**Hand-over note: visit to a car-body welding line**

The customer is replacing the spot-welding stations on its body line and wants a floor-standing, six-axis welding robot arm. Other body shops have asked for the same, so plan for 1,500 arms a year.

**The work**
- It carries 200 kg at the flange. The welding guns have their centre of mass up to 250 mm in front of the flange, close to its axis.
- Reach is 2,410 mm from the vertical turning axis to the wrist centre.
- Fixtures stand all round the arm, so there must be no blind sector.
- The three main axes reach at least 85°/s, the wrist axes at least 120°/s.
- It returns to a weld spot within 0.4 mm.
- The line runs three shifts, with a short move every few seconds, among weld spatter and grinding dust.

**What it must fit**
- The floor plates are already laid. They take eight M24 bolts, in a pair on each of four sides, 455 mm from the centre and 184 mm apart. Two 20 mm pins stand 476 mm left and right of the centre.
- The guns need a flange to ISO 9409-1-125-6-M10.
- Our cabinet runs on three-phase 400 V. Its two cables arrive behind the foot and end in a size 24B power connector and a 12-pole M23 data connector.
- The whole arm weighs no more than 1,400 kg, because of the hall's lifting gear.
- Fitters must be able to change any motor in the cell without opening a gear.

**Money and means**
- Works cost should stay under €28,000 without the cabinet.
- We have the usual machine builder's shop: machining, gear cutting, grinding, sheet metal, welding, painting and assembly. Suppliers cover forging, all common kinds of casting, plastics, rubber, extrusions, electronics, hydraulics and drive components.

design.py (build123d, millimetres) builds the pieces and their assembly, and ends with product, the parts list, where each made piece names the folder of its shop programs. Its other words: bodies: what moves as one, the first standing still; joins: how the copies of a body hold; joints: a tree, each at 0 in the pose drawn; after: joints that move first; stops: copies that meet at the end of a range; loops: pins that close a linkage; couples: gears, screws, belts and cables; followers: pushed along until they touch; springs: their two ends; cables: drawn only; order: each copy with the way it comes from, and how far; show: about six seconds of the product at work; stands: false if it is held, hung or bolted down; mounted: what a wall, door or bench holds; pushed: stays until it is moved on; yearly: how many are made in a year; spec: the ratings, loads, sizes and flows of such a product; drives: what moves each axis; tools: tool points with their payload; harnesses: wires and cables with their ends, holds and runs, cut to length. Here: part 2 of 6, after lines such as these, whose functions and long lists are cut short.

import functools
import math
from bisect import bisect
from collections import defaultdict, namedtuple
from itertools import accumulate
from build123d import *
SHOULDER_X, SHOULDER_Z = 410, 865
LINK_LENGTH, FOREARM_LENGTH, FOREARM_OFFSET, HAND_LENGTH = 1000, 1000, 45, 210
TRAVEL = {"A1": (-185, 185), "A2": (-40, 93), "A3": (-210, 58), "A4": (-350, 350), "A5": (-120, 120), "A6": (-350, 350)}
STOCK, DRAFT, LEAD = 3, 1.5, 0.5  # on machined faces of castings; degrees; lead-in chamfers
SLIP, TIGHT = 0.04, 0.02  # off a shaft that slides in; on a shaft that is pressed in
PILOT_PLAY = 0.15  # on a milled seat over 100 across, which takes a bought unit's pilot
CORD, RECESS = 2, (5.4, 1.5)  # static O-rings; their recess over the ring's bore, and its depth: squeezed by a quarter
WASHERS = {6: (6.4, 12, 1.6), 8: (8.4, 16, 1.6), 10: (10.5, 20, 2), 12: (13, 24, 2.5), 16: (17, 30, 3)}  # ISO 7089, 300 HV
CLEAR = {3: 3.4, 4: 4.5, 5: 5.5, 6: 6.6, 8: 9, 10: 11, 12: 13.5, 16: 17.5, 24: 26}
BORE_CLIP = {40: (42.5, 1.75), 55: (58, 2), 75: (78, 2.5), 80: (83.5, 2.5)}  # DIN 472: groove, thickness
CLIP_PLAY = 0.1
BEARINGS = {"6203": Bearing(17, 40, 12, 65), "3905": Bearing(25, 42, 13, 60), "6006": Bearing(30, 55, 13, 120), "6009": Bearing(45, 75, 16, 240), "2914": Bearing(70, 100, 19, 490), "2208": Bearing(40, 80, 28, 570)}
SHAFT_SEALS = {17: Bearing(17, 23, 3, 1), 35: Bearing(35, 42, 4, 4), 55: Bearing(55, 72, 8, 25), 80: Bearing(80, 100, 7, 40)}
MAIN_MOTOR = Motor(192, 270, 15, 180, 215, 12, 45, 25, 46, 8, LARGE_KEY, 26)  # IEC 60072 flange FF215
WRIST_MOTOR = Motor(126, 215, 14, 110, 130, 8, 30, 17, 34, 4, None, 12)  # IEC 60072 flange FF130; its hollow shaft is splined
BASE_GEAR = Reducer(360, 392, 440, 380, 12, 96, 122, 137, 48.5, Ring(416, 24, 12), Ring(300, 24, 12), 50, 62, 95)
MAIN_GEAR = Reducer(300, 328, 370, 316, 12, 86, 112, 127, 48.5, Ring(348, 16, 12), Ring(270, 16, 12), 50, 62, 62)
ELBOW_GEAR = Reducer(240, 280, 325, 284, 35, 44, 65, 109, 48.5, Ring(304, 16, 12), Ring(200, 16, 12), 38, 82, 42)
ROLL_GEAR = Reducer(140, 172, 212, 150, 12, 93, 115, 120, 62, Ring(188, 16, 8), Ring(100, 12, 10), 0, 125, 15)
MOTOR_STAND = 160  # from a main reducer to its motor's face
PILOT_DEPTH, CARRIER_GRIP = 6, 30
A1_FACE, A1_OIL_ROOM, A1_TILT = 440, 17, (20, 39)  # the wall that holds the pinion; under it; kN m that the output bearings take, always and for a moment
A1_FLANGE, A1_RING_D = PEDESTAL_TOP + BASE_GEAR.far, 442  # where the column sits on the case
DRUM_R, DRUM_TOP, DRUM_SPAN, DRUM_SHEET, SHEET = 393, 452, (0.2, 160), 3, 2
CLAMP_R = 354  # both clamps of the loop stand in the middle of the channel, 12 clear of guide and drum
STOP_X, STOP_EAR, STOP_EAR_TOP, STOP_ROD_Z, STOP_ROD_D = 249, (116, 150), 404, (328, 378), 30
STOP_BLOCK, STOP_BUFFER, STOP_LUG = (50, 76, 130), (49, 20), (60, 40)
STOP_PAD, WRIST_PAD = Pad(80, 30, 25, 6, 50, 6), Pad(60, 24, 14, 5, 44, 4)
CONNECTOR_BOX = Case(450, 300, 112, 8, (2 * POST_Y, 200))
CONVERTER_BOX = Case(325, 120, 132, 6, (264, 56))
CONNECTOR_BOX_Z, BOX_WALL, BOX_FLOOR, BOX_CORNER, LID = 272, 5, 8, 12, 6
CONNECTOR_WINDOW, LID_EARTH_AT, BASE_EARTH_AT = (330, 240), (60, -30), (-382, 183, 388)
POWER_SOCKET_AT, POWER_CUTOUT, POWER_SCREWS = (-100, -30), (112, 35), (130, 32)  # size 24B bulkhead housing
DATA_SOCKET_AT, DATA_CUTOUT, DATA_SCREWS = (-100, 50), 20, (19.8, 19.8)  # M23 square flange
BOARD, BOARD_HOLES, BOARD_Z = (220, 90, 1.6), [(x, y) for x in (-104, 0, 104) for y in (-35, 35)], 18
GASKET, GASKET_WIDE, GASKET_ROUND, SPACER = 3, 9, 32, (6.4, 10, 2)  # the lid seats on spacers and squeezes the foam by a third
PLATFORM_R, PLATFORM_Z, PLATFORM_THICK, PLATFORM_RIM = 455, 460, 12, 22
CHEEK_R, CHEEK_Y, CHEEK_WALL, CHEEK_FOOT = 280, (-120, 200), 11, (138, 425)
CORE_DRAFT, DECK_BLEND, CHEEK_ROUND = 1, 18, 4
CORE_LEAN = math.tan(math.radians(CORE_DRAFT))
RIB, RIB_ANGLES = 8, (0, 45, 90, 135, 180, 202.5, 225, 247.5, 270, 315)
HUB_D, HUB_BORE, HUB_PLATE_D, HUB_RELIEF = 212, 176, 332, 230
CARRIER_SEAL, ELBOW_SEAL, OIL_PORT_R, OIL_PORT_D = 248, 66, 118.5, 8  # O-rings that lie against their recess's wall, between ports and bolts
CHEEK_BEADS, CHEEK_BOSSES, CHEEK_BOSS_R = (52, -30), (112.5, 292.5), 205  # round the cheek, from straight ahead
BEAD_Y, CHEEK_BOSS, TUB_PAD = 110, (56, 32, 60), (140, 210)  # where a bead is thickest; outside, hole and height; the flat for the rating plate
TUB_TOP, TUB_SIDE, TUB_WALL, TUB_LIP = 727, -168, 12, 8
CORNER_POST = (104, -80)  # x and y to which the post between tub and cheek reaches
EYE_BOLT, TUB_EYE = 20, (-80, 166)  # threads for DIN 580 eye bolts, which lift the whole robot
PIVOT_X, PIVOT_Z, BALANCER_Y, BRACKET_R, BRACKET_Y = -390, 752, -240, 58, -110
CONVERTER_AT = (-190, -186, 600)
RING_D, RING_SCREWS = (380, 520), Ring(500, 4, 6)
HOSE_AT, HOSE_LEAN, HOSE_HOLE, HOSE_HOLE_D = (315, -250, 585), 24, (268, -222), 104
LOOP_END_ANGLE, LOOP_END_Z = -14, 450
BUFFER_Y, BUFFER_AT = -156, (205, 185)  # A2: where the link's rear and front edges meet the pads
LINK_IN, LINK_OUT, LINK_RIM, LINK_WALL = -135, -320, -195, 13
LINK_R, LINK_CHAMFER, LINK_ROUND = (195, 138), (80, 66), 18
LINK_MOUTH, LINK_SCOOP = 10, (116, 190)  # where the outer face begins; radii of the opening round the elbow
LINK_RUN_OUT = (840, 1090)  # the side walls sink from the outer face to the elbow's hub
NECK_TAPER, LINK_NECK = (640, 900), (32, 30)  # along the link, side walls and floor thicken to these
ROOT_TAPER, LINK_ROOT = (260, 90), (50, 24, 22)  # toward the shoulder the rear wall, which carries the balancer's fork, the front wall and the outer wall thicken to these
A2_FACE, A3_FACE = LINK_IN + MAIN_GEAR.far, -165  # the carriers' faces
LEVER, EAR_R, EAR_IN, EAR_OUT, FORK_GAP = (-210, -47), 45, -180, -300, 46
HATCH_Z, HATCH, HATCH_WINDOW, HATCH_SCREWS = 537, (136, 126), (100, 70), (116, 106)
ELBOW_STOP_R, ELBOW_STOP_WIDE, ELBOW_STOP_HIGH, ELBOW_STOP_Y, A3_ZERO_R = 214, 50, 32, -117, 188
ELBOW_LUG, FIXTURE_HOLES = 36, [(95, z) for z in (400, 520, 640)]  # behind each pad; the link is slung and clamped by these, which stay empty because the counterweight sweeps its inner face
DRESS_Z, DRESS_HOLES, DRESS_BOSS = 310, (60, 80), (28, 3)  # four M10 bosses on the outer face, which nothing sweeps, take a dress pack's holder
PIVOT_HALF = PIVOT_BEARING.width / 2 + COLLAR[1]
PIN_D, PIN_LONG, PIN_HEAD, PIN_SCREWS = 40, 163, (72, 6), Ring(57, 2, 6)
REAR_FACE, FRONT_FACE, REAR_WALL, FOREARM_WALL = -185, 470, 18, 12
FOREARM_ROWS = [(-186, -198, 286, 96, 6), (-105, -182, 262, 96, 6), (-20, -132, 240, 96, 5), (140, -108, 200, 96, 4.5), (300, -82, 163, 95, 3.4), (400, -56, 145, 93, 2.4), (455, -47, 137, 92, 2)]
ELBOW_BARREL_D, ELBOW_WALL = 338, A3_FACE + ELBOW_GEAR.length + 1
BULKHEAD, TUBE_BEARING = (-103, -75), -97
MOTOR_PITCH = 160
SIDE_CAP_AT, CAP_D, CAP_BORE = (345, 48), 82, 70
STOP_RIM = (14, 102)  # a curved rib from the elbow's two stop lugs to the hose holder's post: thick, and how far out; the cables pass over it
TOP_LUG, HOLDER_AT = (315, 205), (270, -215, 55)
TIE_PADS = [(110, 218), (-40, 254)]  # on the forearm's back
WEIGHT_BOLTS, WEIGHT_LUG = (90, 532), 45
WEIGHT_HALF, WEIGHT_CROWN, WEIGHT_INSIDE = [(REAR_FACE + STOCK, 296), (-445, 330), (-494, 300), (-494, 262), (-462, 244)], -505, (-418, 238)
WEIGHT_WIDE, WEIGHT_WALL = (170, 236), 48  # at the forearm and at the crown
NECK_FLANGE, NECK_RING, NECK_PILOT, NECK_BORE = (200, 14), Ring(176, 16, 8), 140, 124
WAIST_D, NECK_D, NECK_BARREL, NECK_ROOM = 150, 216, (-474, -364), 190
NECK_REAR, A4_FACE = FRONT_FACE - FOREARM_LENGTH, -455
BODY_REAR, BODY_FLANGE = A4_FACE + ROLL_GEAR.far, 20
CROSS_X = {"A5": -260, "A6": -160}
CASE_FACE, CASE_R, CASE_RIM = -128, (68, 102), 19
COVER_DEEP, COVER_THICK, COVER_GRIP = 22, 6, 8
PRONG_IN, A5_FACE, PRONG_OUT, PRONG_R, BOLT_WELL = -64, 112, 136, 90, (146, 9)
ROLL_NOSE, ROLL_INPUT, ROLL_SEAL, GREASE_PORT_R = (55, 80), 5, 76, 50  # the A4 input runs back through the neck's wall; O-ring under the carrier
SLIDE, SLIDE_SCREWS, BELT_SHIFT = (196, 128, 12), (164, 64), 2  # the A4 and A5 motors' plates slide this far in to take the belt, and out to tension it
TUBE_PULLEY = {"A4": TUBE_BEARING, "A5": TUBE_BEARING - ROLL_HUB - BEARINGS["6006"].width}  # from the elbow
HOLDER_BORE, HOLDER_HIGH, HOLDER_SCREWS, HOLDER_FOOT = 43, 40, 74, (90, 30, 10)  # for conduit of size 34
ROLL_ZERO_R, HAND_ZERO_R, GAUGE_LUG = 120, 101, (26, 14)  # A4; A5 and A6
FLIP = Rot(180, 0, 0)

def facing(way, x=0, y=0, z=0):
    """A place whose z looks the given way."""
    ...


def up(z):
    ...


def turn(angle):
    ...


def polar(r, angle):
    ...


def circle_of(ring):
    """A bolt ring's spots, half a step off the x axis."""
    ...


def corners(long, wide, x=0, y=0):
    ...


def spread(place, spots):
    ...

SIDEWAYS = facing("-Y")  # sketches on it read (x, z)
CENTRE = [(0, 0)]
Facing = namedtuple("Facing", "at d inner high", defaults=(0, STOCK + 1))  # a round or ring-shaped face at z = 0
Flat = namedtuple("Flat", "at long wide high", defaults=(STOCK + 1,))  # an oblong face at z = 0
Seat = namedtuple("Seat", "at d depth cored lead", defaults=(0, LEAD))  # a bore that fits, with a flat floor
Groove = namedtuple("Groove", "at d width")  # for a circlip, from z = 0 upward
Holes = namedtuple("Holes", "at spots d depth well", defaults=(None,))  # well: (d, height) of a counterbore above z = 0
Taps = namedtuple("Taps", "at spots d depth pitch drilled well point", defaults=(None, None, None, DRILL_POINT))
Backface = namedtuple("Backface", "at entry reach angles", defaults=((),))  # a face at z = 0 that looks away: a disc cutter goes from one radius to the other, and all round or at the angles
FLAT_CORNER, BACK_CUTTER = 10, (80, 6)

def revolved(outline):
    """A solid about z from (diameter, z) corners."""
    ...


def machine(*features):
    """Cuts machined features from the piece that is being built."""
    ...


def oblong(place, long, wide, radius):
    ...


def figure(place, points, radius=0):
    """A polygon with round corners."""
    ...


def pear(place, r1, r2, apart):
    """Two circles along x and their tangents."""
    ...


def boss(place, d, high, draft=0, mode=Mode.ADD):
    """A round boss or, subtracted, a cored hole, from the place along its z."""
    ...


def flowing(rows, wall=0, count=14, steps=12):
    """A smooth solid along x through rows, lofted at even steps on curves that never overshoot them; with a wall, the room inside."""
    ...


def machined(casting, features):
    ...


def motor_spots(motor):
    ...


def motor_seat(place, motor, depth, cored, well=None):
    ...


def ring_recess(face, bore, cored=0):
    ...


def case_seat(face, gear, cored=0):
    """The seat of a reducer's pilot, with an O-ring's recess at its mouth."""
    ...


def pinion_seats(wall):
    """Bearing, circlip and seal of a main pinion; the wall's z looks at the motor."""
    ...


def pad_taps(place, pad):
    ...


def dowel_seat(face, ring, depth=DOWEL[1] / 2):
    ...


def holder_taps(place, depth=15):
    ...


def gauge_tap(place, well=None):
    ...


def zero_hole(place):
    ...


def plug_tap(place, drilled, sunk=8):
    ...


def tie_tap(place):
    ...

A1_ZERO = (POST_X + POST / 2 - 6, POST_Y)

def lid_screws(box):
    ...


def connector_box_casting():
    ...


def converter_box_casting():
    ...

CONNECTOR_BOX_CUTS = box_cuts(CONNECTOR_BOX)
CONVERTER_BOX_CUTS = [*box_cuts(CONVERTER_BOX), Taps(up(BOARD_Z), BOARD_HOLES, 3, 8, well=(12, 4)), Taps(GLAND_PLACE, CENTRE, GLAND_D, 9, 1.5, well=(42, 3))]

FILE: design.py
def make_connector_box():
    return machined(connector_box_casting(), CONNECTOR_BOX_CUTS)


def make_converter_box():
    return machined(converter_box_casting(), CONVERTER_BOX_CUTS)


def lid_plan(box):
    with BuildSketch() as plan:
        RectangleRounded(box.long, box.wide, BOX_CORNER)
        with Locations(*lid_screws(box)):
            Circle(CLEAR[6] / 2, mode=Mode.SUBTRACT)
    return plan.sketch


SOCKET_TAPS = [Taps(up(LID), spots, d, LID + 2) for spots, d in ((corners(*POWER_SCREWS, *POWER_SOCKET_AT), 4), (corners(*DATA_SCREWS, *DATA_SOCKET_AT), 3), ([LID_EARTH_AT], 6))]


def connector_lid_blank():
    with BuildPart() as lid:
        with BuildSketch():
            add(lid_plan(CONNECTOR_BOX))
            with Locations(POWER_SOCKET_AT):
                RectangleRounded(*POWER_CUTOUT, 2, mode=Mode.SUBTRACT)
            with Locations(DATA_SOCKET_AT):
                Circle(DATA_CUTOUT / 2, mode=Mode.SUBTRACT)
        extrude(amount=LID)
    return lid.part


def make_connector_lid():
    return machined(connector_lid_blank(), SOCKET_TAPS)


def make_converter_lid():
    with BuildPart() as lid:
        extrude(lid_plan(CONVERTER_BOX), amount=LID)
    return lid.part


def make_converter_gasket():
    with BuildPart() as gasket:
        with BuildSketch():
            add(lid_plan(CONVERTER_BOX))
            RectangleRounded(CONVERTER_BOX.long - 2 * GASKET_WIDE, CONVERTER_BOX.wide - 2 * GASKET_WIDE, GASKET_ROUND, mode=Mode.SUBTRACT)
            with Locations(*lid_screws(CONVERTER_BOX)):
                Circle(SPACER[1] / 2, mode=Mode.SUBTRACT)
        extrude(amount=GASKET)
    return gasket.part


def make_converter_board():
    with BuildPart() as board:
        with BuildSketch():
            Rectangle(*BOARD[:2])
            with Locations(*BOARD_HOLES):
                Circle(1.6, mode=Mode.SUBTRACT)
        extrude(amount=BOARD[2])
    return board.part


# ================================================================ column
SHOULDER = Pos(SHOULDER_X, 0, SHOULDER_Z)
A1_WALL, A2_WALL = up(A1_FACE) * turn(90), SHOULDER * facing("+Y", 0, A2_FACE) * turn(180)
A1_SEAT = facing("-Z", 0, 0, A1_FLANGE)
RING_PLACE = SHOULDER * facing("-Y", 0, CHEEK_Y[0] + SHEET)
PIVOT_HEAD = facing("+Y", PIVOT_X, BRACKET_Y, PIVOT_Z)
PIVOT_FACE = facing("-Y", PIVOT_X, BALANCER_Y + PIVOT_HALF, PIVOT_Z)
CONVERTER_PLACE = facing("-Y", *CONVERTER_AT)
HOSE_HOLDER = facing("-Y", *HOSE_AT) * turn(-HOSE_LEAN) * up(-HOLDER_HIGH)
LOOP_HOLDER = turn(LOOP_END_ANGLE) * facing("-Z", CLAMP_R, 0, LOOP_END_Z) * turn(90)
COLUMN_TIES = [facing("+Z", 150, -250, 530) * turn(75), facing("+Z", -190, -20, 600), facing("+Y", 95, 204, 600) * turn(90)]
A2_ZERO = polar(CHEEK_R + 13, 112)
COLUMN_GAUGES = [Pos(*A1_ZERO, PLATFORM_Z + 26), SHOULDER * facing("+Y", A2_ZERO[0], CHEEK_Y[0] + 26, A2_ZERO[1])]
COLUMN_PLUGS = [wall * Pos(*polar(OIL_PORT_R, angle), CARRIER_GRIP) for wall, angle in ((A1_WALL, 90), (A2_WALL, 67.5), (A2_WALL, -112.5))]
LIFTING_EYES = [SHOULDER * Pos(0, CHEEK_Y[1] / 4, CHEEK_R + 1), Pos(PIVOT_X + 52, TUB_SIDE + 19, PIVOT_Z + BRACKET_R), Pos(*TUB_EYE, TUB_TOP + 2)]
LINK_SLOPE = math.degrees(math.asin((LINK_R[0] - LINK_R[1]) / LINK_LENGTH))


def link_edge(side):
    """Where the link's rear (-1) or front (1) edge lies a degree past its travel: x across the edge, z along it."""
    return SHOULDER * Rot(0, TRAVEL["A2"][side > 0] + side * (1 - LINK_SLOPE), 0)


A2_BUFFERS = [link_edge(side) * facing(way, side * (LINK_R[0] + STOP_PAD.high), BUFFER_Y, along) * turn(90) for side, way, along in zip((-1, 1), ("+X", "-X"), BUFFER_AT)]


def drive_seats(wall):
    return [*pinion_seats(wall), Facing(wall * up(MOTOR_STAND), HUB_D - 4, HUB_BORE - 8), *motor_seat(wall * up(MOTOR_STAND), MAIN_MOTOR, PILOT_DEPTH, HUB_BORE - 4, (36, STOCK + 1))]


COLUMN_CUTS = [
    Facing(A1_SEAT, A1_RING_D + 4, BASE_GEAR.pilot - 20),
    *case_seat(A1_SEAT, BASE_GEAR, BASE_GEAR.pilot - 12),
    Taps(A1_SEAT, circle_of(BASE_GEAR.case_ring), 12, 27),
    *drive_seats(A1_WALL),
    Seat(A2_WALL * FLIP * up(PILOT_DEPTH), MAIN_GEAR.carrier + PILOT_PLAY, PILOT_DEPTH, HUB_RELIEF),
    ring_recess(A2_WALL * FLIP, CARRIER_SEAL - CORD),
    *drive_seats(A2_WALL),
    Holes(A2_WALL * up(CARRIER_GRIP), circle_of(MAIN_GEAR.carrier_ring), CLEAR[12], CARRIER_GRIP + 1, (20, 8)),
    Flat(LOOP_HOLDER, 112, 56),
    holder_taps(LOOP_HOLDER),
    Facing(PIVOT_HEAD, PIN_HEAD[0] + 4),
    Taps(PIVOT_HEAD, circle_of(PIN_SCREWS), 6, 13),
    Facing(PIVOT_FACE, 96),
    Seat(PIVOT_FACE, PIN_D, BRACKET_Y - PIVOT_FACE.position.Y + 1, PIN_D - 3 * STOCK),
    *[Flat(CONVERTER_PLACE * Pos(side * CONVERTER_BOX.feet[0] / 2, 0), 48, 112) for side in (-1, 1)],
    Taps(CONVERTER_PLACE, corners(*CONVERTER_BOX.feet), 6, 12),
    Flat(HOSE_HOLDER, 124, 44),
    holder_taps(HOSE_HOLDER),
    *[plug_tap(place, 19) for place in COLUMN_PLUGS],
    *[Holes(place * up(-CARRIER_GRIP) * FLIP, CENTRE, OIL_PORT_D, 14) for place in COLUMN_PLUGS],
]
COLUMN_JIG_HOLES = [
    Taps(RING_PLACE, circle_of(RING_SCREWS), 6, 17),
    *[pad_taps(place, STOP_PAD) for place in A2_BUFFERS],
    *[Taps(place, CENTRE, EYE_BOLT, 32) for place in LIFTING_EYES],
    *[tie_tap(place)._replace(well=None) for place in COLUMN_TIES],
    *[gauge_tap(place) for place in COLUMN_GAUGES],
]


def cheek_plan(y, inset):
    """The cheek from the link side, about the shoulder: a drum on a foot that leans forward. Its draft makes it smaller toward the link."""
    low = PLATFORM_Z + 5 - SHOULDER_Z + 2 * inset
    inset -= y * CORE_LEAN
    rear, front = CHEEK_FOOT[0] - SHOULDER_X + inset, CHEEK_FOOT[1] - SHOULDER_X
    with BuildSketch(Plane(SHOULDER * facing("-Y", 0, y))) as plan:
        Circle(CHEEK_R - inset)
        Polygon((rear, 0), (rear, low), (front, low), polar(CHEEK_R - inset - 0.5, -42), align=None)
    return plan


def shoulder_plate():
    """Takes the A2 carrier."""
    with BuildPart() as plate:
        boss(up(-PILOT_DEPTH), HUB_PLATE_D - 2, CARRIER_GRIP + PILOT_DEPTH + STOCK, -DRAFT)
        recess = [(0, 0), (76, 0), (88, 2), (HUB_RELIEF, 2), (HUB_RELIEF + 10, -STOCK), (MAIN_GEAR.carrier - 8, -STOCK), (MAIN_GEAR.carrier - 6, -10), (0, -10)]
        add(revolved(recess), mode=Mode.SUBTRACT)
    return plate.part


def turntable():
    """The ring that sits on the A1 case, and the plate over it, which runs out into the deck."""
    seat, under, top = A1_FLANGE - A1_FACE - STOCK, PLATFORM_Z - A1_FACE, PLATFORM_Z + PLATFORM_THICK - A1_FACE
    inside = [(0, 0), (84, 0), (120, 8), (BASE_GEAR.pilot - 34, 8), (BASE_GEAR.pilot - 10, -4), (BASE_GEAR.pilot - 6, seat)]
    return revolved([*inside, (A1_RING_D - 2, seat), (A1_RING_D + 2, 2), (A1_RING_D + 18, 10), (A1_RING_D + 130, under), (A1_RING_D + 130, top), (0, top)])


def motor_hub(wall, plate):
    """The plate that takes a reducer, and the tube on it that takes the motor."""
    with BuildPart() as hub:
        add(wall * plate)
        boss(wall * up(STOCK + 10), HUB_D, MOTOR_STAND - 10, 1)
        for place in spread(wall * up(STOCK + 10), motor_spots(MAIN_MOTOR)):
            boss(place, 32, MOTOR_STAND - 10, 1)
        well = [(0, CARRIER_GRIP), (HUB_BORE - 26, CARRIER_GRIP), (HUB_BORE - 5, CARRIER_GRIP + 10), (HUB_BORE, MOTOR_STAND + STOCK), (0, MOTOR_STAND + STOCK)]
        add(wall * revolved(well), mode=Mode.SUBTRACT)
    return hub.part


def tub_plan(inset):
    """The wall round the A1 motor, from above."""
    front = CHEEK_FOOT[0] + 6 - inset / 2
    with BuildSketch(Plane.XY.offset(PLATFORM_Z + 6)) as plan:
        with BuildLine():
            Polyline((-335 + inset, -110), (-335 + inset, TUB_SIDE + inset), (60, TUB_SIDE + inset), (front, CHEEK_Y[0] + 2 + inset), (front, CHEEK_Y[1] - 6 - inset), (-45, 180 - inset))
            RadiusArc((-45, 180 - inset), (-335 + inset, -110), -(290 - inset))
        make_face()
    return plan.sketch


def tub_room(wall):
    """The A1 motor's room, which leaves this wall at the rim."""
    mouth = tub_plan(wall - (SHOULDER_Z - TUB_TOP) * CORE_LEAN).face()
    return extrude(-(up(SHOULDER_Z - PLATFORM_Z) * mouth), amount=SHOULDER_Z - PLATFORM_Z, taper=CORE_DRAFT, mode=Mode.PRIVATE)


def tub_block():
    """The tub before it is hollowed, with the fillet by which it and the cheek's ribbed face run out into the deck."""
    floor = PLATFORM_Z + PLATFORM_THICK - 2
    with BuildPart() as blend:
        boss(up(floor), 2 * PLATFORM_R - 20, -4)
        with BuildSketch(Plane.XY.offset(floor)) as plan:
            add(up(-PLATFORM_Z - 6) * tub_plan(0))
            fillet(plan.vertices().sort_by(Axis.Y)[-2], 200)
            fillet(plan.vertices().sort_by(Axis.Y)[:2], 8)
        extrude(amount=SHOULDER_Z + 6 - floor)
        fillet(blend.faces().filter_by(Plane.XY).sort_by(Axis.Z)[1].inner_wires()[0].edges(), DECK_BLEND)
        split(bisect_by=Plane.XY.offset(floor + 0.5))
        with BuildSketch(Plane(facing("+X", CHEEK_FOOT[0] - 8, CHEEK_Y[1] - 0.5, floor))):
            Polygon((-CHEEK_WALL, 0), (DECK_BLEND, 0), (0, DECK_BLEND - 2), (-CHEEK_WALL, DECK_BLEND - 2), align=None)
            with Locations((DECK_BLEND, DECK_BLEND)):
                Circle(DECK_BLEND, mode=Mode.SUBTRACT)
        extrude(amount=CHEEK_FOOT[1] - CHEEK_FOOT[0] - 22)
    return blend.part


def shoulder_lug(side):
    """Backs a pad of A2. It stands outside the shoulder ring, and its root runs along the drum."""
    face, along = LINK_R[0] + STOP_PAD.high, BUFFER_AT[side > 0]
    tip = along + STOP_PAD.long / 2 + 4
    edge = link_edge(side) * facing("-Y", 0, CHEEK_Y[0])
    back = [(face + 26, tip), (face + 52, along - 50), (face + 72, 20), (face + 46, 20)]
    with BuildPart() as lug:
        extrude(figure(edge, [(side * x, z) for x, z in ((face, 120), (face, tip), *back)], 4), amount=CHEEK_Y[0] - BUFFER_Y + STOP_PAD.wide / 2 + 3)
        extrude(figure(edge, [(side * x, z) for x, z in ((face - 90, tip - 16), (face, tip), *back)], 4), amount=-20)
        extrude(figure(edge, [(side * x, z) for x, z in (polar(CHEEK_R - 6, 14), polar(CHEEK_R + 17, 28), polar(CHEEK_R + 17, 46), polar(CHEEK_R - 6, 58))], 4), amount=-80)
        add(edge * revolved([(2 * CHEEK_R + 44, -21), (2 * CHEEK_R + 132, 0), (3 * CHEEK_R, 0), (3 * CHEEK_R, -21)]), mode=Mode.SUBTRACT)  # room for the tools over the A1 motor's seat
        boss(edge * up(-100), RING_D[1] + 8, 200, mode=Mode.SUBTRACT)
        boss(edge * up(-100), 2 * CHEEK_R - CHEEK_WALL, 95, mode=Mode.SUBTRACT)
    return lug.part


@functools.cache
def column_casting():
    deck, deep = PLATFORM_Z + PLATFORM_THICK, CHEEK_Y[1] - CHEEK_Y[0]
    with BuildPart() as cheek:
        extrude(cheek_plan(CHEEK_Y[1], 0).sketch, amount=deep, taper=CORE_DRAFT)
        fillet(cheek.faces().sort_by(Axis.Y)[-1].edges().sort_by(Axis.Z)[1:], CHEEK_ROUND)
        with BuildSketch(Plane(SHOULDER * facing("-Y", 0, CHEEK_Y[1]))):  # the bays between the ribs
            add(cheek_plan(CHEEK_Y[1], CHEEK_WALL).sketch_local)
            Circle(HUB_BORE / 2 + 6, mode=Mode.SUBTRACT)
            for angle in RIB_ANGLES:
                Rectangle(2 * CHEEK_R, RIB, rotation=angle, align=(Align.MIN, Align.CENTER), mode=Mode.SUBTRACT)
            offset(amount=-10)
            offset(amount=10)
        extrude(amount=CHEEK_Y[1], taper=CORE_DRAFT, mode=Mode.SUBTRACT)
        add(A2_WALL * revolved([(0, CARRIER_GRIP), (HUB_BORE + 4, CARRIER_GRIP), (HUB_BORE + 4, MOTOR_STAND - 4), (250, MOTOR_STAND - 4), (470, CHEEK_Y[1] - A2_FACE + 1), (0, CHEEK_Y[1] - A2_FACE + 1)]), mode=Mode.SUBTRACT)
        rim = CHEEK_R + CHEEK_Y[0] * CORE_LEAN
        with BuildSketch(Plane(SHOULDER * facing("-Y", 0, CHEEK_Y[0])), mode=Mode.PRIVATE) as rooms:  # the reducer's room, and the pocket under it
            add(cheek_plan(CHEEK_Y[0], CHEEK_WALL).sketch_local)
            Circle(rim, mode=Mode.SUBTRACT)
            offset(amount=-18)
            offset(amount=18)
            Circle(rim - CHEEK_WALL)
        extrude([-face for face in rooms.sketch.faces()], amount=-CHEEK_Y[0] - CHEEK_WALL, taper=CORE_DRAFT, mode=Mode.SUBTRACT)
        add(RING_PLACE * revolved([(RING_SCREWS.circle - 20, 0), (RING_D[1] + 4, 0), (RING_D[1] + 4, SHEET), (2 * CHEEK_R - 8, SHEET), (2 * CHEEK_R - 8, -20), (RING_SCREWS.circle - 20, -9)]))  # lip under the shoulder ring
        for angle in CHEEK_BEADS:
            add(SHOULDER * facing("-Y", 0, BEAD_Y) * Pos(*polar(CHEEK_R + 9, angle)) * revolved([(0, -55), (22, -52), (31, -38), (34, 0), (31, 70), (20, 120), (0, 122)]))
        for angle in CHEEK_BOSSES:
            (outside, hole, tall), foot = CHEEK_BOSS, SHOULDER * facing("-Y") * Pos(*polar(CHEEK_BOSS_R, angle)) * FLIP
            add(foot * revolved([(hole - 4, 0), (outside + 4, 0), (outside, tall), (hole, tall)]))
        extrude(oblong(SHOULDER * facing("+Y", 0, 0, CHEEK_R - 28), 42, 46, 12), amount=LIFTING_EYES[0].position.Y + 22, taper=CORE_DRAFT)  # takes the eye bolt
    with BuildPart() as tub:
        add(tub_block())
        bulge = tub_plan(0).edges().filter_by(GeomType.CIRCLE)[0] @ 0.5
        extrude(oblong(Pos(bulge.X, bulge.Y, TUB_TOP - 6 - TUB_PAD[1] / 2) * turn(45) * facing("+Y", 0, -TUB_WALL), *TUB_PAD, 22), amount=TUB_WALL + 2, taper=48)
        post = [(10, TUB_SIDE + TUB_WALL - 2), (58, TUB_SIDE + 3), (CORNER_POST[0], TUB_SIDE + 30), (CHEEK_FOOT[0] + CHEEK_WALL - 1, CHEEK_Y[0] - 12), (CHEEK_FOOT[0] + CHEEK_WALL - 1, CORNER_POST[1] + 40), (CORNER_POST[0], CORNER_POST[1] - 25)]
        post = extrude(figure(up(deck - 4), post), amount=SHOULDER_Z - deck, taper=CORE_DRAFT)  # the wall thickens into the cheek
        high = SHOULDER_Z + 20
        extrude(figure(facing("-Y", 0, CHEEK_Y[1]), [(-400, TUB_TOP), (-35, TUB_TOP), (170, high), (-400, high)]), amount=CHEEK_Y[1] + 90, mode=Mode.SUBTRACT)
        extrude(figure(facing("-Y", 0, -90), [(-400, PIVOT_Z + BRACKET_R), (-60, TUB_TOP + 20), (10, TUB_TOP + 20), (70, TUB_TOP + 50), (170, high), (-400, high)]), amount=100, mode=Mode.SUBTRACT)
        with BuildPart():  # the lip round the rim
            extrude(up(TUB_TOP - PLATFORM_Z - 6) * (tub_plan(-TUB_LIP) - tub_plan(TUB_WALL / 2)), amount=-TUB_WALL)
            add(Solid.make_box(400, 300, 900, Plane((TUB_EYE[0] - 400, -90, 0))), mode=Mode.INTERSECT)
        extrude(figure(facing("-Y", 0, CHEEK_Y[1]), [(-42, 570), (30, 645), (-42, 712)], 8), amount=60, taper=DRAFT, mode=Mode.SUBTRACT)  # cable windows
        extrude(oblong(facing("+Y", 45, -180, 620), 114, 74, 22), amount=80, taper=DRAFT, mode=Mode.SUBTRACT)
        extrude(figure(facing("-Y", 0, CHEEK_Y[1] - 2), [(-42, TUB_TOP - 6), (140, 520), (140, 538), (-26, TUB_TOP - 3), (140, 850), (140, 866), (-38, TUB_TOP + 3)]), amount=22)  # braces
        with BuildPart(mode=Mode.SUBTRACT):
            add(tub_room(TUB_WALL))
            add(post, mode=Mode.SUBTRACT)
        boss(LIFTING_EYES[2] * FLIP, 40, TUB_TOP - PLATFORM_Z - 4, -CORE_DRAFT)
        extrude(cheek_plan(CHEEK_Y[1], CHEEK_WALL - 1).sketch, amount=deep + 20, taper=CORE_DRAFT, mode=Mode.SUBTRACT)
    with BuildPart() as column:
        add(revolved([(HUB_D, PLATFORM_Z), (2 * PLATFORM_R, PLATFORM_Z), (2 * PLATFORM_R - 2, PLATFORM_Z + PLATFORM_RIM - 4), (2 * PLATFORM_R - 10, PLATFORM_Z + PLATFORM_RIM), (2 * PLATFORM_R - 24, PLATFORM_Z + PLATFORM_RIM), (2 * PLATFORM_R - 110, deck), (HUB_D, deck)]))
        add([cheek.part, tub.part])
        add([motor_hub(A1_WALL, turntable()), motor_hub(A2_WALL, shoulder_plate())])
        top = PIVOT_Z + BRACKET_R
        with BuildSketch(Plane(facing("-Y", 0, BRACKET_Y - 20))) as bracket:  # the balancer's anchor
            Polygon((PIVOT_X + 5, deck - 4), (-310, deck - 4), (-310, top), (PIVOT_X - BRACKET_R - 10, top), align=None)
            fillet(bracket.vertices().sort_by(Axis.X)[0], BRACKET_R - 14)
        extrude(amount=BRACKET_Y - 18 - TUB_SIDE)
        head, long = PIVOT_HEAD * up(STOCK) * FLIP, BRACKET_Y - PIVOT_FACE.position.Y + 2 * STOCK
        add(head * revolved([(0, 0), (88, 0), (90, 40 + STOCK), (87, long), (0, long)]))
        add(head * revolved([(0, 0), (PIN_D - 2 * STOCK, 0), (PIN_D - 3 * STOCK, 40 + STOCK), (PIN_D - 2 * STOCK, long), (0, long)]), mode=Mode.SUBTRACT)
        for side in (-1, 1):
            extrude(oblong(CONVERTER_PLACE * Pos(side * CONVERTER_BOX.feet[0] / 2, 0, STOCK - 26), 26, 90, 10), amount=26, taper=DRAFT)
        add([shoulder_lug(side) for side in (-1, 1)])
        hose_x, hose_y, hose_z = HOSE_AT
        extrude(figure(facing("-Y", 0, hose_y + HOLDER_HIGH + 22), [(hose_x + 10, deck - 6), (hose_x + 62, deck - 6), (hose_x + 52, hose_z - 4), (hose_x - 38, hose_z + 38), (hose_x - 54, hose_z + 2), (hose_x + 4, hose_z - 40)], 4), amount=22 + STOCK)
        extrude(oblong(LOOP_HOLDER * up(LOOP_END_Z - PLATFORM_Z), 96, 36, 10), amount=PLATFORM_Z - LOOP_END_Z + STOCK, taper=2)
        extrude(oblong(facing("-Z", 7 - STOP_X, 0, PLATFORM_Z), *STOP_LUG, 6), amount=PLATFORM_Z - A1_FLANGE - 1, taper=1)  # meets the trailing stop
        boss(Pos(*HOSE_HOLE, PLATFORM_Z), HOSE_HOLE_D, PLATFORM_RIM, -5, Mode.SUBTRACT)
        for place, tall in zip(COLUMN_TIES, (64, 134, 26)):
            boss(place * up(-tall), 34, tall, 1)
        boss(COLUMN_GAUGES[0] * up(-26), 32, 26, 3)
        extrude(oblong(COLUMN_GAUGES[1], 32, 32, 6), amount=-26)  # its flat top is the casting's foot when the underside is milled
    return column.part


def make_column():
    return machined(column_casting(), COLUMN_CUTS + COLUMN_JIG_HOLES)


def make_shoulder_ring():
    with BuildPart() as ring:
        with BuildSketch():
            Circle(RING_D[1] / 2)
            Circle(RING_D[0] / 2, mode=Mode.SUBTRACT)
            with Locations(*circle_of(RING_SCREWS)):
                Circle(CLEAR[6] / 2, mode=Mode.SUBTRACT)
        extrude(amount=SHEET)
    return ring.part


# ================================================================ link arm
LINK_SHOULDER, LINK_ELBOW = facing("+Y", 0, LINK_IN), facing("+Y", 0, LINK_IN, LINK_LENGTH)
ELBOW_BOLTS = facing("-Y", 0, A3_FACE - 20, LINK_LENGTH)
LEVER_HEAD = facing("-Y", LEVER[0], EAR_OUT, LEVER[1])
HATCH_PLACE, DRESS_PLACE = facing("-Y", 0, LINK_OUT, HATCH_Z), facing("-Y", 0, LINK_OUT - DRESS_BOSS[1], DRESS_Z)
LINK_CUTS = [
    Facing(LINK_SHOULDER, MAIN_GEAR.flange + 16, MAIN_GEAR.pilot - 20),
    *case_seat(LINK_SHOULDER, MAIN_GEAR, MAIN_GEAR.pilot - 12),
    Taps(LINK_SHOULDER, circle_of(MAIN_GEAR.case_ring), 12, 27),
    Seat(LINK_ELBOW, ELBOW_GEAR.carrier + PILOT_PLAY, LINK_IN - A3_FACE),
    ring_recess(LINK_ELBOW * up(A3_FACE - LINK_IN), ELBOW_SEAL - CORD),
    Holes(ELBOW_BOLTS, circle_of(ELBOW_GEAR.carrier_ring), CLEAR[12], 21, (25, 14)),
    Facing(LEVER_HEAD, PIN_HEAD[0] + 4),
    Seat(LEVER_HEAD, PIN_D, PIN_LONG - 20),
    Seat(facing("+Y", LEVER[0], LINK_IN, LEVER[1]), PIN_D + 2, LINK_IN - EAR_OUT - PIN_LONG + 21),
    Taps(LEVER_HEAD, circle_of(PIN_SCREWS), 6, 13),
    Flat(HATCH_PLACE, HATCH[0] + 20, HATCH[1] + 20),
    Taps(HATCH_PLACE, corners(*HATCH_SCREWS), 6, LINK_WALL + 3),
    Taps(LINK_SHOULDER, [(x, -z) for x, z in FIXTURE_HOLES], 10, LINK_WALL + 4),
    Flat(DRESS_PLACE, *(apart + DRESS_BOSS[0] + 12 for apart in DRESS_HOLES)),
    Taps(DRESS_PLACE, corners(*DRESS_HOLES), 10, LINK_WALL + DRESS_BOSS[1] + 4),
]
LINK_JIG_HOLES = [zero_hole(facing("+Y", A2_ZERO[0], LINK_IN, A2_ZERO[1])), zero_hole(facing("+Y", 0, LINK_IN + ELBOW_STOP_HIGH, LINK_LENGTH - A3_ZERO_R))]


def link_half(z):
    return LINK_R[0] + (LINK_R[1] - LINK_R[0]) * z / LINK_LENGTH


def link_body(wall):
    """A tapering box with broadly chamfered outer corners; with a wall, the room inside."""
    with BuildPart() as box:
        extrude(pear(facing("-Y", 0, LINK_IN - wall) * turn(90), LINK_R[0] - wall, LINK_R[1] - wall, LINK_LENGTH), amount=LINK_IN - LINK_OUT - 2 * wall, taper=DRAFT)
        outer = box.faces().sort_by(Axis.Y)[0]
        chamfer(outer.edges(), LINK_CHAMFER[1] - wall / 2, LINK_CHAMFER[0] - wall / 2, reference=outer)
        fillet([e for e in box.edges() if e.bounding_box().size.Y < 1 and e.center().Y < LINK_RIM], LINK_ROUND)
    return box.part


def root_section(z, rear, front, outer):
    """The link's room across its length, inside walls that are this thick."""
    sides = [[(side * (link_half(z) - thick), 0), (side * (link_half(z) - thick), LINK_OUT + LINK_CHAMFER[0] + outer / 2), (side * (link_half(z) - thick - LINK_CHAMFER[1]), LINK_OUT + outer)] for side, thick in ((-1, rear), (1, front))]
    return figure(up(z), sides[0] + sides[1][::-1], LINK_ROUND)

def link_root():
    """What the walls gain inside round the shoulder's mouth."""
    start, full = ROOT_TAPER
    with BuildPart() as root:
        extrude(oblong(Pos(0, LINK_IN, start), 3 * LINK_R[0], -2 * LINK_OUT, 2), amount=-start - LINK_R[0])
        loft([root_section(-LINK_R[0], *LINK_ROOT), root_section(full, *LINK_ROOT), root_section(start, *[LINK_WALL - 3] * 3)], ruled=True, mode=Mode.SUBTRACT)
    return root.part


@functools.cache
def link_casting():
    with BuildPart() as link:
        add(link_body(0))
        with BuildPart(mode=Mode.SUBTRACT):
            add(link_body(LINK_WALL))
            add(facing("-Y", 0, LINK_IN) * revolved([(0, 0), (2 * LINK_R[0], 0), (2 * LINK_R[0], 46), (316, 46), (290, 34), (0, 34)]), mode=Mode.SUBTRACT)  # hub plates
            boss(facing("-Y", 0, LINK_IN, LINK_LENGTH), 2 * LINK_R[1] + 20, LINK_IN - LINK_RIM + 4, 25, Mode.SUBTRACT)
            add(link_root(), mode=Mode.SUBTRACT)
            (start, full), (walls, floor), top = NECK_TAPER, LINK_NECK, LINK_LENGTH + LINK_R[0]
            extrude(figure(facing("+X"), [(LINK_IN, start - 200), (LINK_IN - floor, full - 40), (LINK_IN - floor, top), (LINK_IN, top)]), amount=LINK_R[0], both=True, mode=Mode.SUBTRACT)
            inner = [(link_half(z) - thick, z) for z, thick in ((start, LINK_WALL - 1), (full, walls), (top, walls))]
            for side in (-1, 1):
                extrude(figure(SIDEWAYS, [(side * x, z) for x, z in (*inner, (LINK_R[0], top), (LINK_R[0], start))]), amount=-LINK_OUT, mode=Mode.SUBTRACT)
        mouth = [(LINK_OUT - 4, LINK_MOUTH + 3), (LINK_RIM - 45, -50), (LINK_RIM, -95), (LINK_RIM, -250), (LINK_OUT - 4, -250)]
        extrude(figure(facing("+X"), mouth), amount=LINK_R[0] + 10, both=True, mode=Mode.SUBTRACT)
        with BuildPart(mode=Mode.SUBTRACT):  # the opening round the elbow leaves the side walls a blunt edge
            add(facing("-Y", 0, 0, LINK_LENGTH) * revolved([(0, -LINK_RIM), (2 * LINK_SCOOP[0], -LINK_RIM), (2 * LINK_SCOOP[1], 2 - LINK_OUT), (0, 2 - LINK_OUT)]))
            Box(2 * LINK_R[1] - 18, LINK_LENGTH, 3 * LINK_LENGTH, mode=Mode.INTERSECT)
        extrude(figure(facing("+X"), [(LINK_OUT, LINK_RUN_OUT[0]), (LINK_RIM - 2, LINK_RUN_OUT[1]), (LINK_RIM - 2, top), (LINK_OUT, top)]), amount=LINK_R[0], both=True, mode=Mode.SUBTRACT)
        with BuildPart():  # the balancer's fork
            extrude(pear(facing("-Y", LEVER[0], EAR_IN, LEVER[1]) * turn(50), EAR_R + 2, 30, 115), amount=EAR_IN - EAR_OUT + STOCK, taper=1)
            boss(facing("-Y", LEVER[0], LINK_IN, LEVER[1]), PIN_D + 24, LINK_IN - EAR_IN + 1)
            add(Pos(0, -10) * link_body(LINK_WALL + 4), mode=Mode.SUBTRACT)
        slot = [(LEVER[0] + x, LEVER[1] + z) for x, z in ((-70, -90), (100, -90), (100, -5), (10, 70), (-70, 70))]
        extrude(figure(facing("-Y", 0, BALANCER_Y), slot, 15), amount=FORK_GAP / 2, both=True, mode=Mode.SUBTRACT)
        boss(LEVER_HEAD * up(2 * STOCK) * FLIP, PIN_D - 2 * STOCK, LINK_IN - EAR_OUT + 4 * STOCK, mode=Mode.SUBTRACT)
        boss(LINK_SHOULDER, MAIN_GEAR.flange + 10, STOCK, 10)
        boss(LINK_SHOULDER * up(STOCK) * FLIP, MAIN_GEAR.pilot - 6, 22, 3, Mode.SUBTRACT)
        boss(LINK_ELBOW * FLIP, ELBOW_GEAR.carrier - 6, LINK_IN - A3_FACE - STOCK, 2, Mode.SUBTRACT)
        extrude(oblong(facing("+Y", 0, LINK_IN, LINK_LENGTH - ELBOW_STOP_R), ELBOW_STOP_WIDE, STOP_PAD.long + 4, 4), amount=ELBOW_STOP_HIGH, taper=2)  # meets the elbow's buffers
        for place in spread(DRESS_PLACE * up(-DRESS_BOSS[1]), corners(*DRESS_HOLES)):
            boss(place, DRESS_BOSS[0], DRESS_BOSS[1] + STOCK, 10)
        extrude(oblong(HATCH_PLACE, HATCH[0] + 4, HATCH[1] + 4, 8), amount=STOCK, taper=10)
        extrude(oblong(HATCH_PLACE * up(STOCK), *HATCH_WINDOW, 10), amount=-LINK_WALL - 2 * STOCK, mode=Mode.SUBTRACT)
    return link.part


def make_link_arm():
    return machined(link_casting(), LINK_CUTS + LINK_JIG_HOLES)


LINK_COVER_TAPS = [holder_taps(facing("-Z"), COVER_THICK + 2)]


def link_cover_blank():
    with BuildPart() as cover:
        with BuildSketch():
            RectangleRounded(*HATCH, 6)
            with Locations(*corners(*HATCH_SCREWS)):
                Circle(CLEAR[6] / 2, mode=Mode.SUBTRACT)
        extrude(amount=COVER_THICK)
    return cover.part


def make_link_cover():
    return machined(link_cover_blank(), LINK_COVER_TAPS)


# ================================================================ forearm and counterweight
A3_WALL = facing("+Y", 0, ELBOW_WALL) * turn(-90)
ELBOW_FACE = facing("-Y", 0, A3_FACE + ELBOW_GEAR.far)
FOREARM_REAR, FOREARM_FRONT = facing("-X", REAR_FACE, 0, FOREARM_OFFSET), facing("+X", FRONT_FACE, 0, FOREARM_OFFSET)
MOTOR_SEATS = {axis: up(k * MOTOR_PITCH) * FOREARM_REAR for axis, k in (("A4", -1), ("A5", 1), ("A6", 0))}
WRIST_MOTORS = {axis: seat * up(SLIDE[2] * (axis in TUBE_PULLEY)) for axis, seat in MOTOR_SEATS.items()}
WEIGHT_FACE = FOREARM_REAR * FLIP
WEIGHT_SEAT = WEIGHT_FACE * up(WEIGHT_LUG - 2)
BULKHEAD_FACE = facing("-X", BULKHEAD[0], 0, FOREARM_OFFSET)
SIDE_CAP = facing("+Y", SIDE_CAP_AT[0], 96, SIDE_CAP_AT[1])
ARM_HOLDER = facing("-X", *HOLDER_AT) * turn(90) * up(-HOLDER_HIGH)
ARM_TIES = [*[facing("+Z", x, 0, z) * turn(90) for x, z in TIE_PADS], facing("+Y", -125, 100, 200) * turn(70)]
ARM_GAUGE, ARM_PLUG = facing("+Y", 0, -74, -A3_ZERO_R), facing("-Z", 60, ELBOW_WALL - 3, -ELBOW_BARREL_D / 2 + 8)  # the plug drains with the forearm level and fills with it folded over


def elbow_stop(side):
    """Where the link's stop block lies a degree past the travel: -z along the link."""
    return Rot(0, -TRAVEL["A3"][side > 0] - side, 0)


A3_BUFFERS = [elbow_stop(side) * facing(way, side * (ELBOW_STOP_WIDE / 2 + STOP_PAD.high), ELBOW_STOP_Y, -ELBOW_STOP_R) * turn(90) for side, way in ((1, "-X"), (-1, "+X"))]
ELBOW_LUGS = [elbow_stop(side) * facing("-Y", side * (ELBOW_STOP_WIDE / 2 + STOP_PAD.high + ELBOW_LUG / 2), 0, -ELBOW_STOP_R) for side in (-1, 1)]
FOREARM_CUTS = [
    Facing(ELBOW_FACE, ELBOW_BARREL_D + 2, ELBOW_GEAR.pilot - 20),
    *case_seat(ELBOW_FACE, ELBOW_GEAR),
    Taps(ELBOW_FACE, circle_of(ELBOW_GEAR.case_ring), 12, 27),
    *pinion_seats(A3_WALL),
    Flat(A3_WALL * up(MOTOR_STAND), 224, 224),
    *motor_seat(A3_WALL * up(MOTOR_STAND), MAIN_MOTOR, PILOT_DEPTH, 130),
    Facing(SIDE_CAP, CAP_D + 14, CAP_BORE - 16),
    Seat(SIDE_CAP, CAP_BORE, 28, CAP_BORE - 8),
    Flat(FOREARM_REAR, 216, WEIGHT_BOLTS[1] + 90, 8),
    *motor_seat(MOTOR_SEATS["A6"], WRIST_MOTOR, REAR_WALL + 1, WRIST_MOTOR.pilot - 8),
    *[Taps(MOTOR_SEATS[axis], corners(*SLIDE_SCREWS), 8, REAR_WALL + 4) for axis in TUBE_PULLEY],
    Holes(FOREARM_REAR, corners(*WEIGHT_BOLTS), CLEAR[16], WEIGHT_LUG + 4),
    Seat(BULKHEAD_FACE, BEARINGS["6009"].d, TUBE_BEARING + BEARINGS["6009"].width - BULKHEAD[0], 66),
    Groove(facing("-X", TUBE_BEARING, 0, FOREARM_OFFSET), BORE_CLIP[75][0], BORE_CLIP[75][1] + CLIP_PLAY),
    Facing(FOREARM_FRONT, NECK_FLANGE[0] + 8, 100, 8),
    Seat(FOREARM_FRONT, NECK_PILOT, PILOT_DEPTH + 1, 116),
    Taps(FOREARM_FRONT, circle_of(NECK_RING), 8, 18),
    *[tie_tap(place) for place in ARM_TIES],
    Taps(facing("+Z", TOP_LUG[0], 0, TOP_LUG[1]), [(0, -20), (0, 20)], 10, 18),  # for a dress pack's holder
    plug_tap(ARM_PLUG, 48),
]
LUG_CUTS = [Holes(WEIGHT_SEAT * Pos(0, side * WEIGHT_BOLTS[1] / 2), corners(WEIGHT_BOLTS[0], 0)[:2], CLEAR[16], 4, (WASHERS[16][1] + 1, 6)) for side in (-1, 1)]
FOREARM_JIG_HOLES = [holder_taps(ARM_HOLDER), gauge_tap(ARM_GAUGE), *[pad_taps(place, STOP_PAD) for place in A3_BUFFERS]]


@functools.cache
def forearm_skin():
    with BuildPart() as skin:
        add(SIDEWAYS * flowing(FOREARM_ROWS, steps=24))
        lug = WEIGHT_BOLTS[1] / 2 + 32
        extrude(oblong(facing("-Y", REAR_FACE + WEIGHT_LUG / 2 - 2, 0, FOREARM_OFFSET), WEIGHT_LUG + 6, 2 * lug, 20), amount=72, both=True, taper=1)  # carries the counterweight
        extrude(oblong(facing("-Y", REAR_FACE + 6, 0, FOREARM_OFFSET), 20, 2 * MOTOR_PITCH + 170, 4), amount=99, both=True, taper=1)  # motor plate
        add(SIDEWAYS * revolved([(0, -30), (ELBOW_BARREL_D - 90, -30), (ELBOW_BARREL_D + 2, 0), (ELBOW_BARREL_D - 2, STOCK - ELBOW_FACE.position.Y), (0, STOCK - ELBOW_FACE.position.Y)]))
        extrude(oblong(facing("+Y", 0, 50), 204, 204, 24), amount=ELBOW_WALL + MOTOR_STAND + STOCK - 50, taper=2)
        add(FOREARM_FRONT * revolved([(0, -45), (NECK_FLANGE[0] - 30, -45), (NECK_FLANGE[0], -26), (NECK_FLANGE[0], STOCK), (0, STOCK + 4)]))
        boss(SIDE_CAP * up(-30), CAP_D + 10, 30 + STOCK, 3)
        extrude(oblong(facing("-Y", TOP_LUG[0], 0, TOP_LUG[1] - 35), 44, 71, 10), amount=36, both=True, taper=DRAFT)
        for x, z in TIE_PADS:
            extrude(oblong(facing("-Y", x, 0, z - 14), 26, 32, 4), amount=14, both=True, taper=3)
        boss(ARM_TIES[2] * up(-24), 36, 26, 3)
        extrude(oblong(ARM_GAUGE * FLIP * Pos(0, 8), 30, 46, 12), amount=24, taper=2)
        extrude(oblong(facing("-Y", ARM_PLUG.position.X, 0, ARM_PLUG.position.Z + 12), 36, 30, 6), amount=86, taper=1)
        extrude(oblong(facing("-Y", HOLDER_AT[0] + HOLDER_HIGH + 12, -70, HOLDER_AT[2]), 24, HOLDER_FOOT[0] + 6, 5), amount=-HOLDER_AT[1] - 52)
        for lug in ELBOW_LUGS:
            extrude(oblong(lug * up(30), ELBOW_LUG, STOP_PAD.long + 8, 4), amount=102)
        upper, lower = (lug.position for lug in ELBOW_LUGS)
        extrude(oblong(Plane((upper + lower) / 2, upper - lower, (0, -1, 0)).location * up(70), (upper - lower).length, 24, 4), amount=58, taper=2)  # a rib ties the two
        with BuildSketch(Plane(facing("-Y", 0, -60))):
            SlotArc(Edge.make_three_point_arc((upper.X, upper.Z), (HOLDER_AT[0] + HOLDER_HIGH + 8, HOLDER_AT[2]), (lower.X, lower.Z)), STOP_RIM[0])
        extrude(amount=STOP_RIM[1] - 60, taper=DRAFT)
        boss(ELBOW_FACE * up(STOCK) * FLIP, ELBOW_GEAR.pilot - 6, ELBOW_WALL - ELBOW_FACE.position.Y, 2, Mode.SUBTRACT)
    return skin.part


@functools.cache
def forearm_room(past=10):
    """The belt room and the shaft room, with their mouths, which run on past the skin."""
    with BuildPart() as room:
        add(SIDEWAYS * flowing(FOREARM_ROWS, FOREARM_WALL))
        for start, end in ((REAR_FACE - 10, REAR_FACE + REAR_WALL), BULKHEAD, (FRONT_FACE - 30, FRONT_FACE)):
            with Locations(((start + end) / 2, 0, 0)):
                Box(end - start, 300, 700, mode=Mode.SUBTRACT)
        boss(facing("-Y", 0, ELBOW_WALL + 10), ELBOW_BARREL_D - 4, 70, mode=Mode.SUBTRACT)
        add(facing("+Y", 0, ELBOW_WALL) * revolved([(0, 0), (90, 0), (90, 26), (56, 32), (0, 32)]), mode=Mode.SUBTRACT)
        extrude(oblong(facing("+Y", 0, 68), 190, 190, 20), amount=40, mode=Mode.SUBTRACT)
        boss(BULKHEAD_FACE * up(5) * FLIP, 68, 40)
        for place, d, deep in (*[(p, WRIST_MOTOR.pilot - 6, REAR_WALL + 1) for p in MOTOR_SEATS.values()], (FOREARM_FRONT, 120, 40), (SIDE_CAP, CAP_BORE - 6, 40), (A3_WALL * up(MOTOR_STAND), 136, 40)):
            boss(place * up(-deep), d, deep + past)
    return room.part


def make_forearm():
    with BuildPart() as forearm:
        add(forearm_skin())
        add(forearm_room(), mode=Mode.SUBTRACT)
        machine(*FOREARM_CUTS, *LUG_CUTS, *FOREARM_JIG_HOLES)
    return forearm.part


SLIDE_TAPS = [Taps(up(SLIDE[2]), motor_spots(WRIST_MOTOR), WRIST_MOTOR.screw, SLIDE[2] + 3)]


def motor_slide_blank():
    with BuildPart() as plate:
        with BuildSketch():
            RectangleRounded(*SLIDE[:2], 8)
            Circle(WRIST_MOTOR.pilot / 2 + 0.25, mode=Mode.SUBTRACT)
            with Locations(*corners(*SLIDE_SCREWS)):
                SlotCenterToCenter(2 * BELT_SHIFT, CLEAR[8], rotation=90, mode=Mode.SUBTRACT)
        extrude(amount=SLIDE[2])
    return plate.part


def make_motor_slide():
    return machined(motor_slide_blank(), SLIDE_TAPS)


WEIGHT_CUTS = [*[Flat(WEIGHT_FACE * Pos(0, side * WEIGHT_BOLTS[1] / 2), WEIGHT_WIDE[0] + 24, 84) for side in (-1, 1)], Taps(WEIGHT_FACE, corners(*WEIGHT_BOLTS), 16, 30)]
WEIGHT_SLOPE = math.degrees(math.atan2(WEIGHT_HALF[1][1] - WEIGHT_HALF[0][1], WEIGHT_HALF[0][0] - WEIGHT_HALF[1][0]))
WEIGHT_EYE = Taps(Pos(WEIGHT_HALF[0][0], 0, FOREARM_OFFSET + WEIGHT_HALF[0][1]) * Rot(0, WEIGHT_SLOPE, 0) * Pos(-220, 0), CENTRE, 16, 28)  # for an eye bolt, over the centre of gravity


def weight_room(wall):
    """A cored channel on the motors' side keeps the iron within what sand can feed"""
    (front, horn), (heel, top) = WEIGHT_HALF[:2]
    half = [(front - 12, horn - wall + 3), (heel - 4, top - wall + 3), (WEIGHT_HALF[-1][0] + wall - 12, WEIGHT_HALF[-1][1] - 12), (WEIGHT_CROWN + wall + 4, 90)]
    return extrude(figure(facing("-Y", 0, 0, FOREARM_OFFSET), [*half, *[(x, -z) for x, z in half[::-1]]], 8), amount=WEIGHT_WIDE[1] / 2 - wall - 2, both=True, mode=Mode.PRIVATE)


@functools.cache
def counterweight_casting():
    front, (back, inside) = WEIGHT_HALF[0][0], WEIGHT_INSIDE
    with BuildPart() as weight:
        with BuildSketch(Plane(facing("-Y", 0, 0, FOREARM_OFFSET))) as bow:
            with BuildLine():
                lower = [(x, -z) for x, z in WEIGHT_HALF]
                Polyline(*lower[::-1], (front, -inside), (back, -inside), (back, inside), (front, inside), *WEIGHT_HALF)
                ThreePointArc(WEIGHT_HALF[-1], (WEIGHT_CROWN, 0), lower[-1])
            make_face()
            fillet([v for v in bow.vertices() if v.X < front - 1], 20)
        extrude(amount=WEIGHT_WIDE[1] / 2 + 2, taper=1)
        flank = [(front + 5, -WEIGHT_WIDE[0] / 2), (WEIGHT_CROWN - 5, -WEIGHT_WIDE[1] / 2), (WEIGHT_CROWN - 5, -WEIGHT_WIDE[1]), (front + 5, -WEIGHT_WIDE[1])]
        extrude(figure(Location(), flank), amount=400, both=True, mode=Mode.SUBTRACT)
        fillet([e for e in weight.faces().sort_by(Axis.Y)[0].edges() if e.center().X < front - 10], 14)
        mirror(about=Plane.XZ)
        add(weight_room(WEIGHT_WALL), mode=Mode.SUBTRACT)
    return weight.part


def make_counterweight():
    return machined(counterweight_casting(), [*WEIGHT_CUTS, WEIGHT_EYE])


# ================================================================ wrist housings
NECK_FACE, ROLL_PLACE = facing("-X", NECK_REAR), facing("+X", A4_FACE)
ROLL_BOLTS = facing("-X", A4_FACE - 15)
NECK_BOLTS = facing("+X", NECK_REAR + NECK_FLANGE[1])
NECK_ZERO = facing("+X", NECK_BARREL[1], 0, ROLL_ZERO_R)
NECK_CUTS = [
    Facing(facing("+X", NECK_BARREL[1]), NECK_D + 6, NECK_ROOM - 20),
    Flat(NECK_ZERO, 3 * GAUGE_LUG[0], GAUGE_LUG[0]),
    Seat(ROLL_PLACE * up(PILOT_DEPTH), ROLL_GEAR.carrier + PILOT_PLAY, PILOT_DEPTH, 56),
    ring_recess(ROLL_PLACE, ROLL_SEAL - CORD, 56),
    Seat(ROLL_PLACE * up(-RECESS[1]), *SHAFT_SEALS[ROLL_NOSE[0]][1:3], 56),
    dowel_seat(ROLL_PLACE, ROLL_GEAR.carrier_ring),
    Facing(NECK_FACE * up(PILOT_DEPTH), NECK_PILOT + 14, NECK_BORE - 16),
    Facing(NECK_FACE, NECK_FLANGE[0] + 6, NECK_PILOT - PILOT_PLAY - 2 * SLIP, PILOT_DEPTH + 1),
    Holes(NECK_FACE, circle_of(NECK_RING), CLEAR[8], NECK_FLANGE[1] + 1),
    Backface(NECK_BOLTS * FLIP, (NECK_FLANGE[0] + BACK_CUTTER[0]) / 2 + 4, (WAIST_D + BACK_CUTTER[0]) / 2 + 4),
    Holes(ROLL_BOLTS, circle_of(ROLL_GEAR.carrier_ring), CLEAR[10], 16, (WASHERS[10][1] + 1, 4)),
]


def neck_outlines():
    """(diameter, x) of the neck as cast: outside, and the core."""
    rear, flange, front = NECK_REAR - PILOT_DEPTH - STOCK, NECK_REAR + NECK_FLANGE[1] + 2, NECK_BARREL[1] + STOCK
    outside = [(NECK_PILOT + 6, rear), (NECK_PILOT + 6, NECK_REAR - STOCK), (NECK_FLANGE[0], NECK_REAR - STOCK), (NECK_FLANGE[0], flange), (WAIST_D + 8, flange), (WAIST_D, flange + 4), (WAIST_D, NECK_BARREL[0] - 6), (WAIST_D + 10, NECK_BARREL[0] - 1), (NECK_D - 14, NECK_BARREL[0] + 1), (NECK_D, NECK_BARREL[0] + 9), (NECK_D - 4, front)]
    inside = [(NECK_BORE, rear), (NECK_BORE, A4_FACE - 17), (60, A4_FACE - 17), (60, A4_FACE + STOCK), (ROLL_GEAR.carrier - 6, A4_FACE + STOCK), (ROLL_GEAR.carrier - 6, A4_FACE + PILOT_DEPTH), (NECK_ROOM - 10, A4_FACE + PILOT_DEPTH), (NECK_ROOM, A4_FACE + PILOT_DEPTH + 5), (NECK_ROOM, front)]
    return outside, inside


def neck_casting():
    outside, inside = neck_outlines()
    with BuildPart() as neck:
        add(facing("+X") * revolved(outside + inside[::-1]))
        extrude(oblong(Pos(NECK_BARREL[1] - 8, 0, NECK_D / 2 - 6), 21, 20, 2), amount=ROLL_ZERO_R - NECK_D / 2 + 14, taper=2)
    return neck.part


def make_wrist_neck():
    return machined(neck_casting(), [*NECK_CUTS, zero_hole(NECK_ZERO)])


BODY_FACE, CASE_PLACE = facing("-X", BODY_REAR), facing("-Y", 0, CASE_FACE)
CROSS = {axis: facing("-Y", x) for axis, x in CROSS_X.items()}
WRIST_CAP = facing("+Y", CROSS_X["A5"], 74)
BEND_BOLTS, PRONG_GRIP = facing("+Y", 0, PRONG_OUT - BOLT_WELL[1]), PRONG_OUT - BOLT_WELL[1] - A5_FACE
FRONT_BOLTS = [(y, z) for y, z in circle_of(ROLL_GEAR.case_ring) if y > -40]
REAR_BOLTS = [(y, z) for y, z in circle_of(ROLL_GEAR.case_ring) if y <= -40]  # behind the belt case they go in from the neck's side
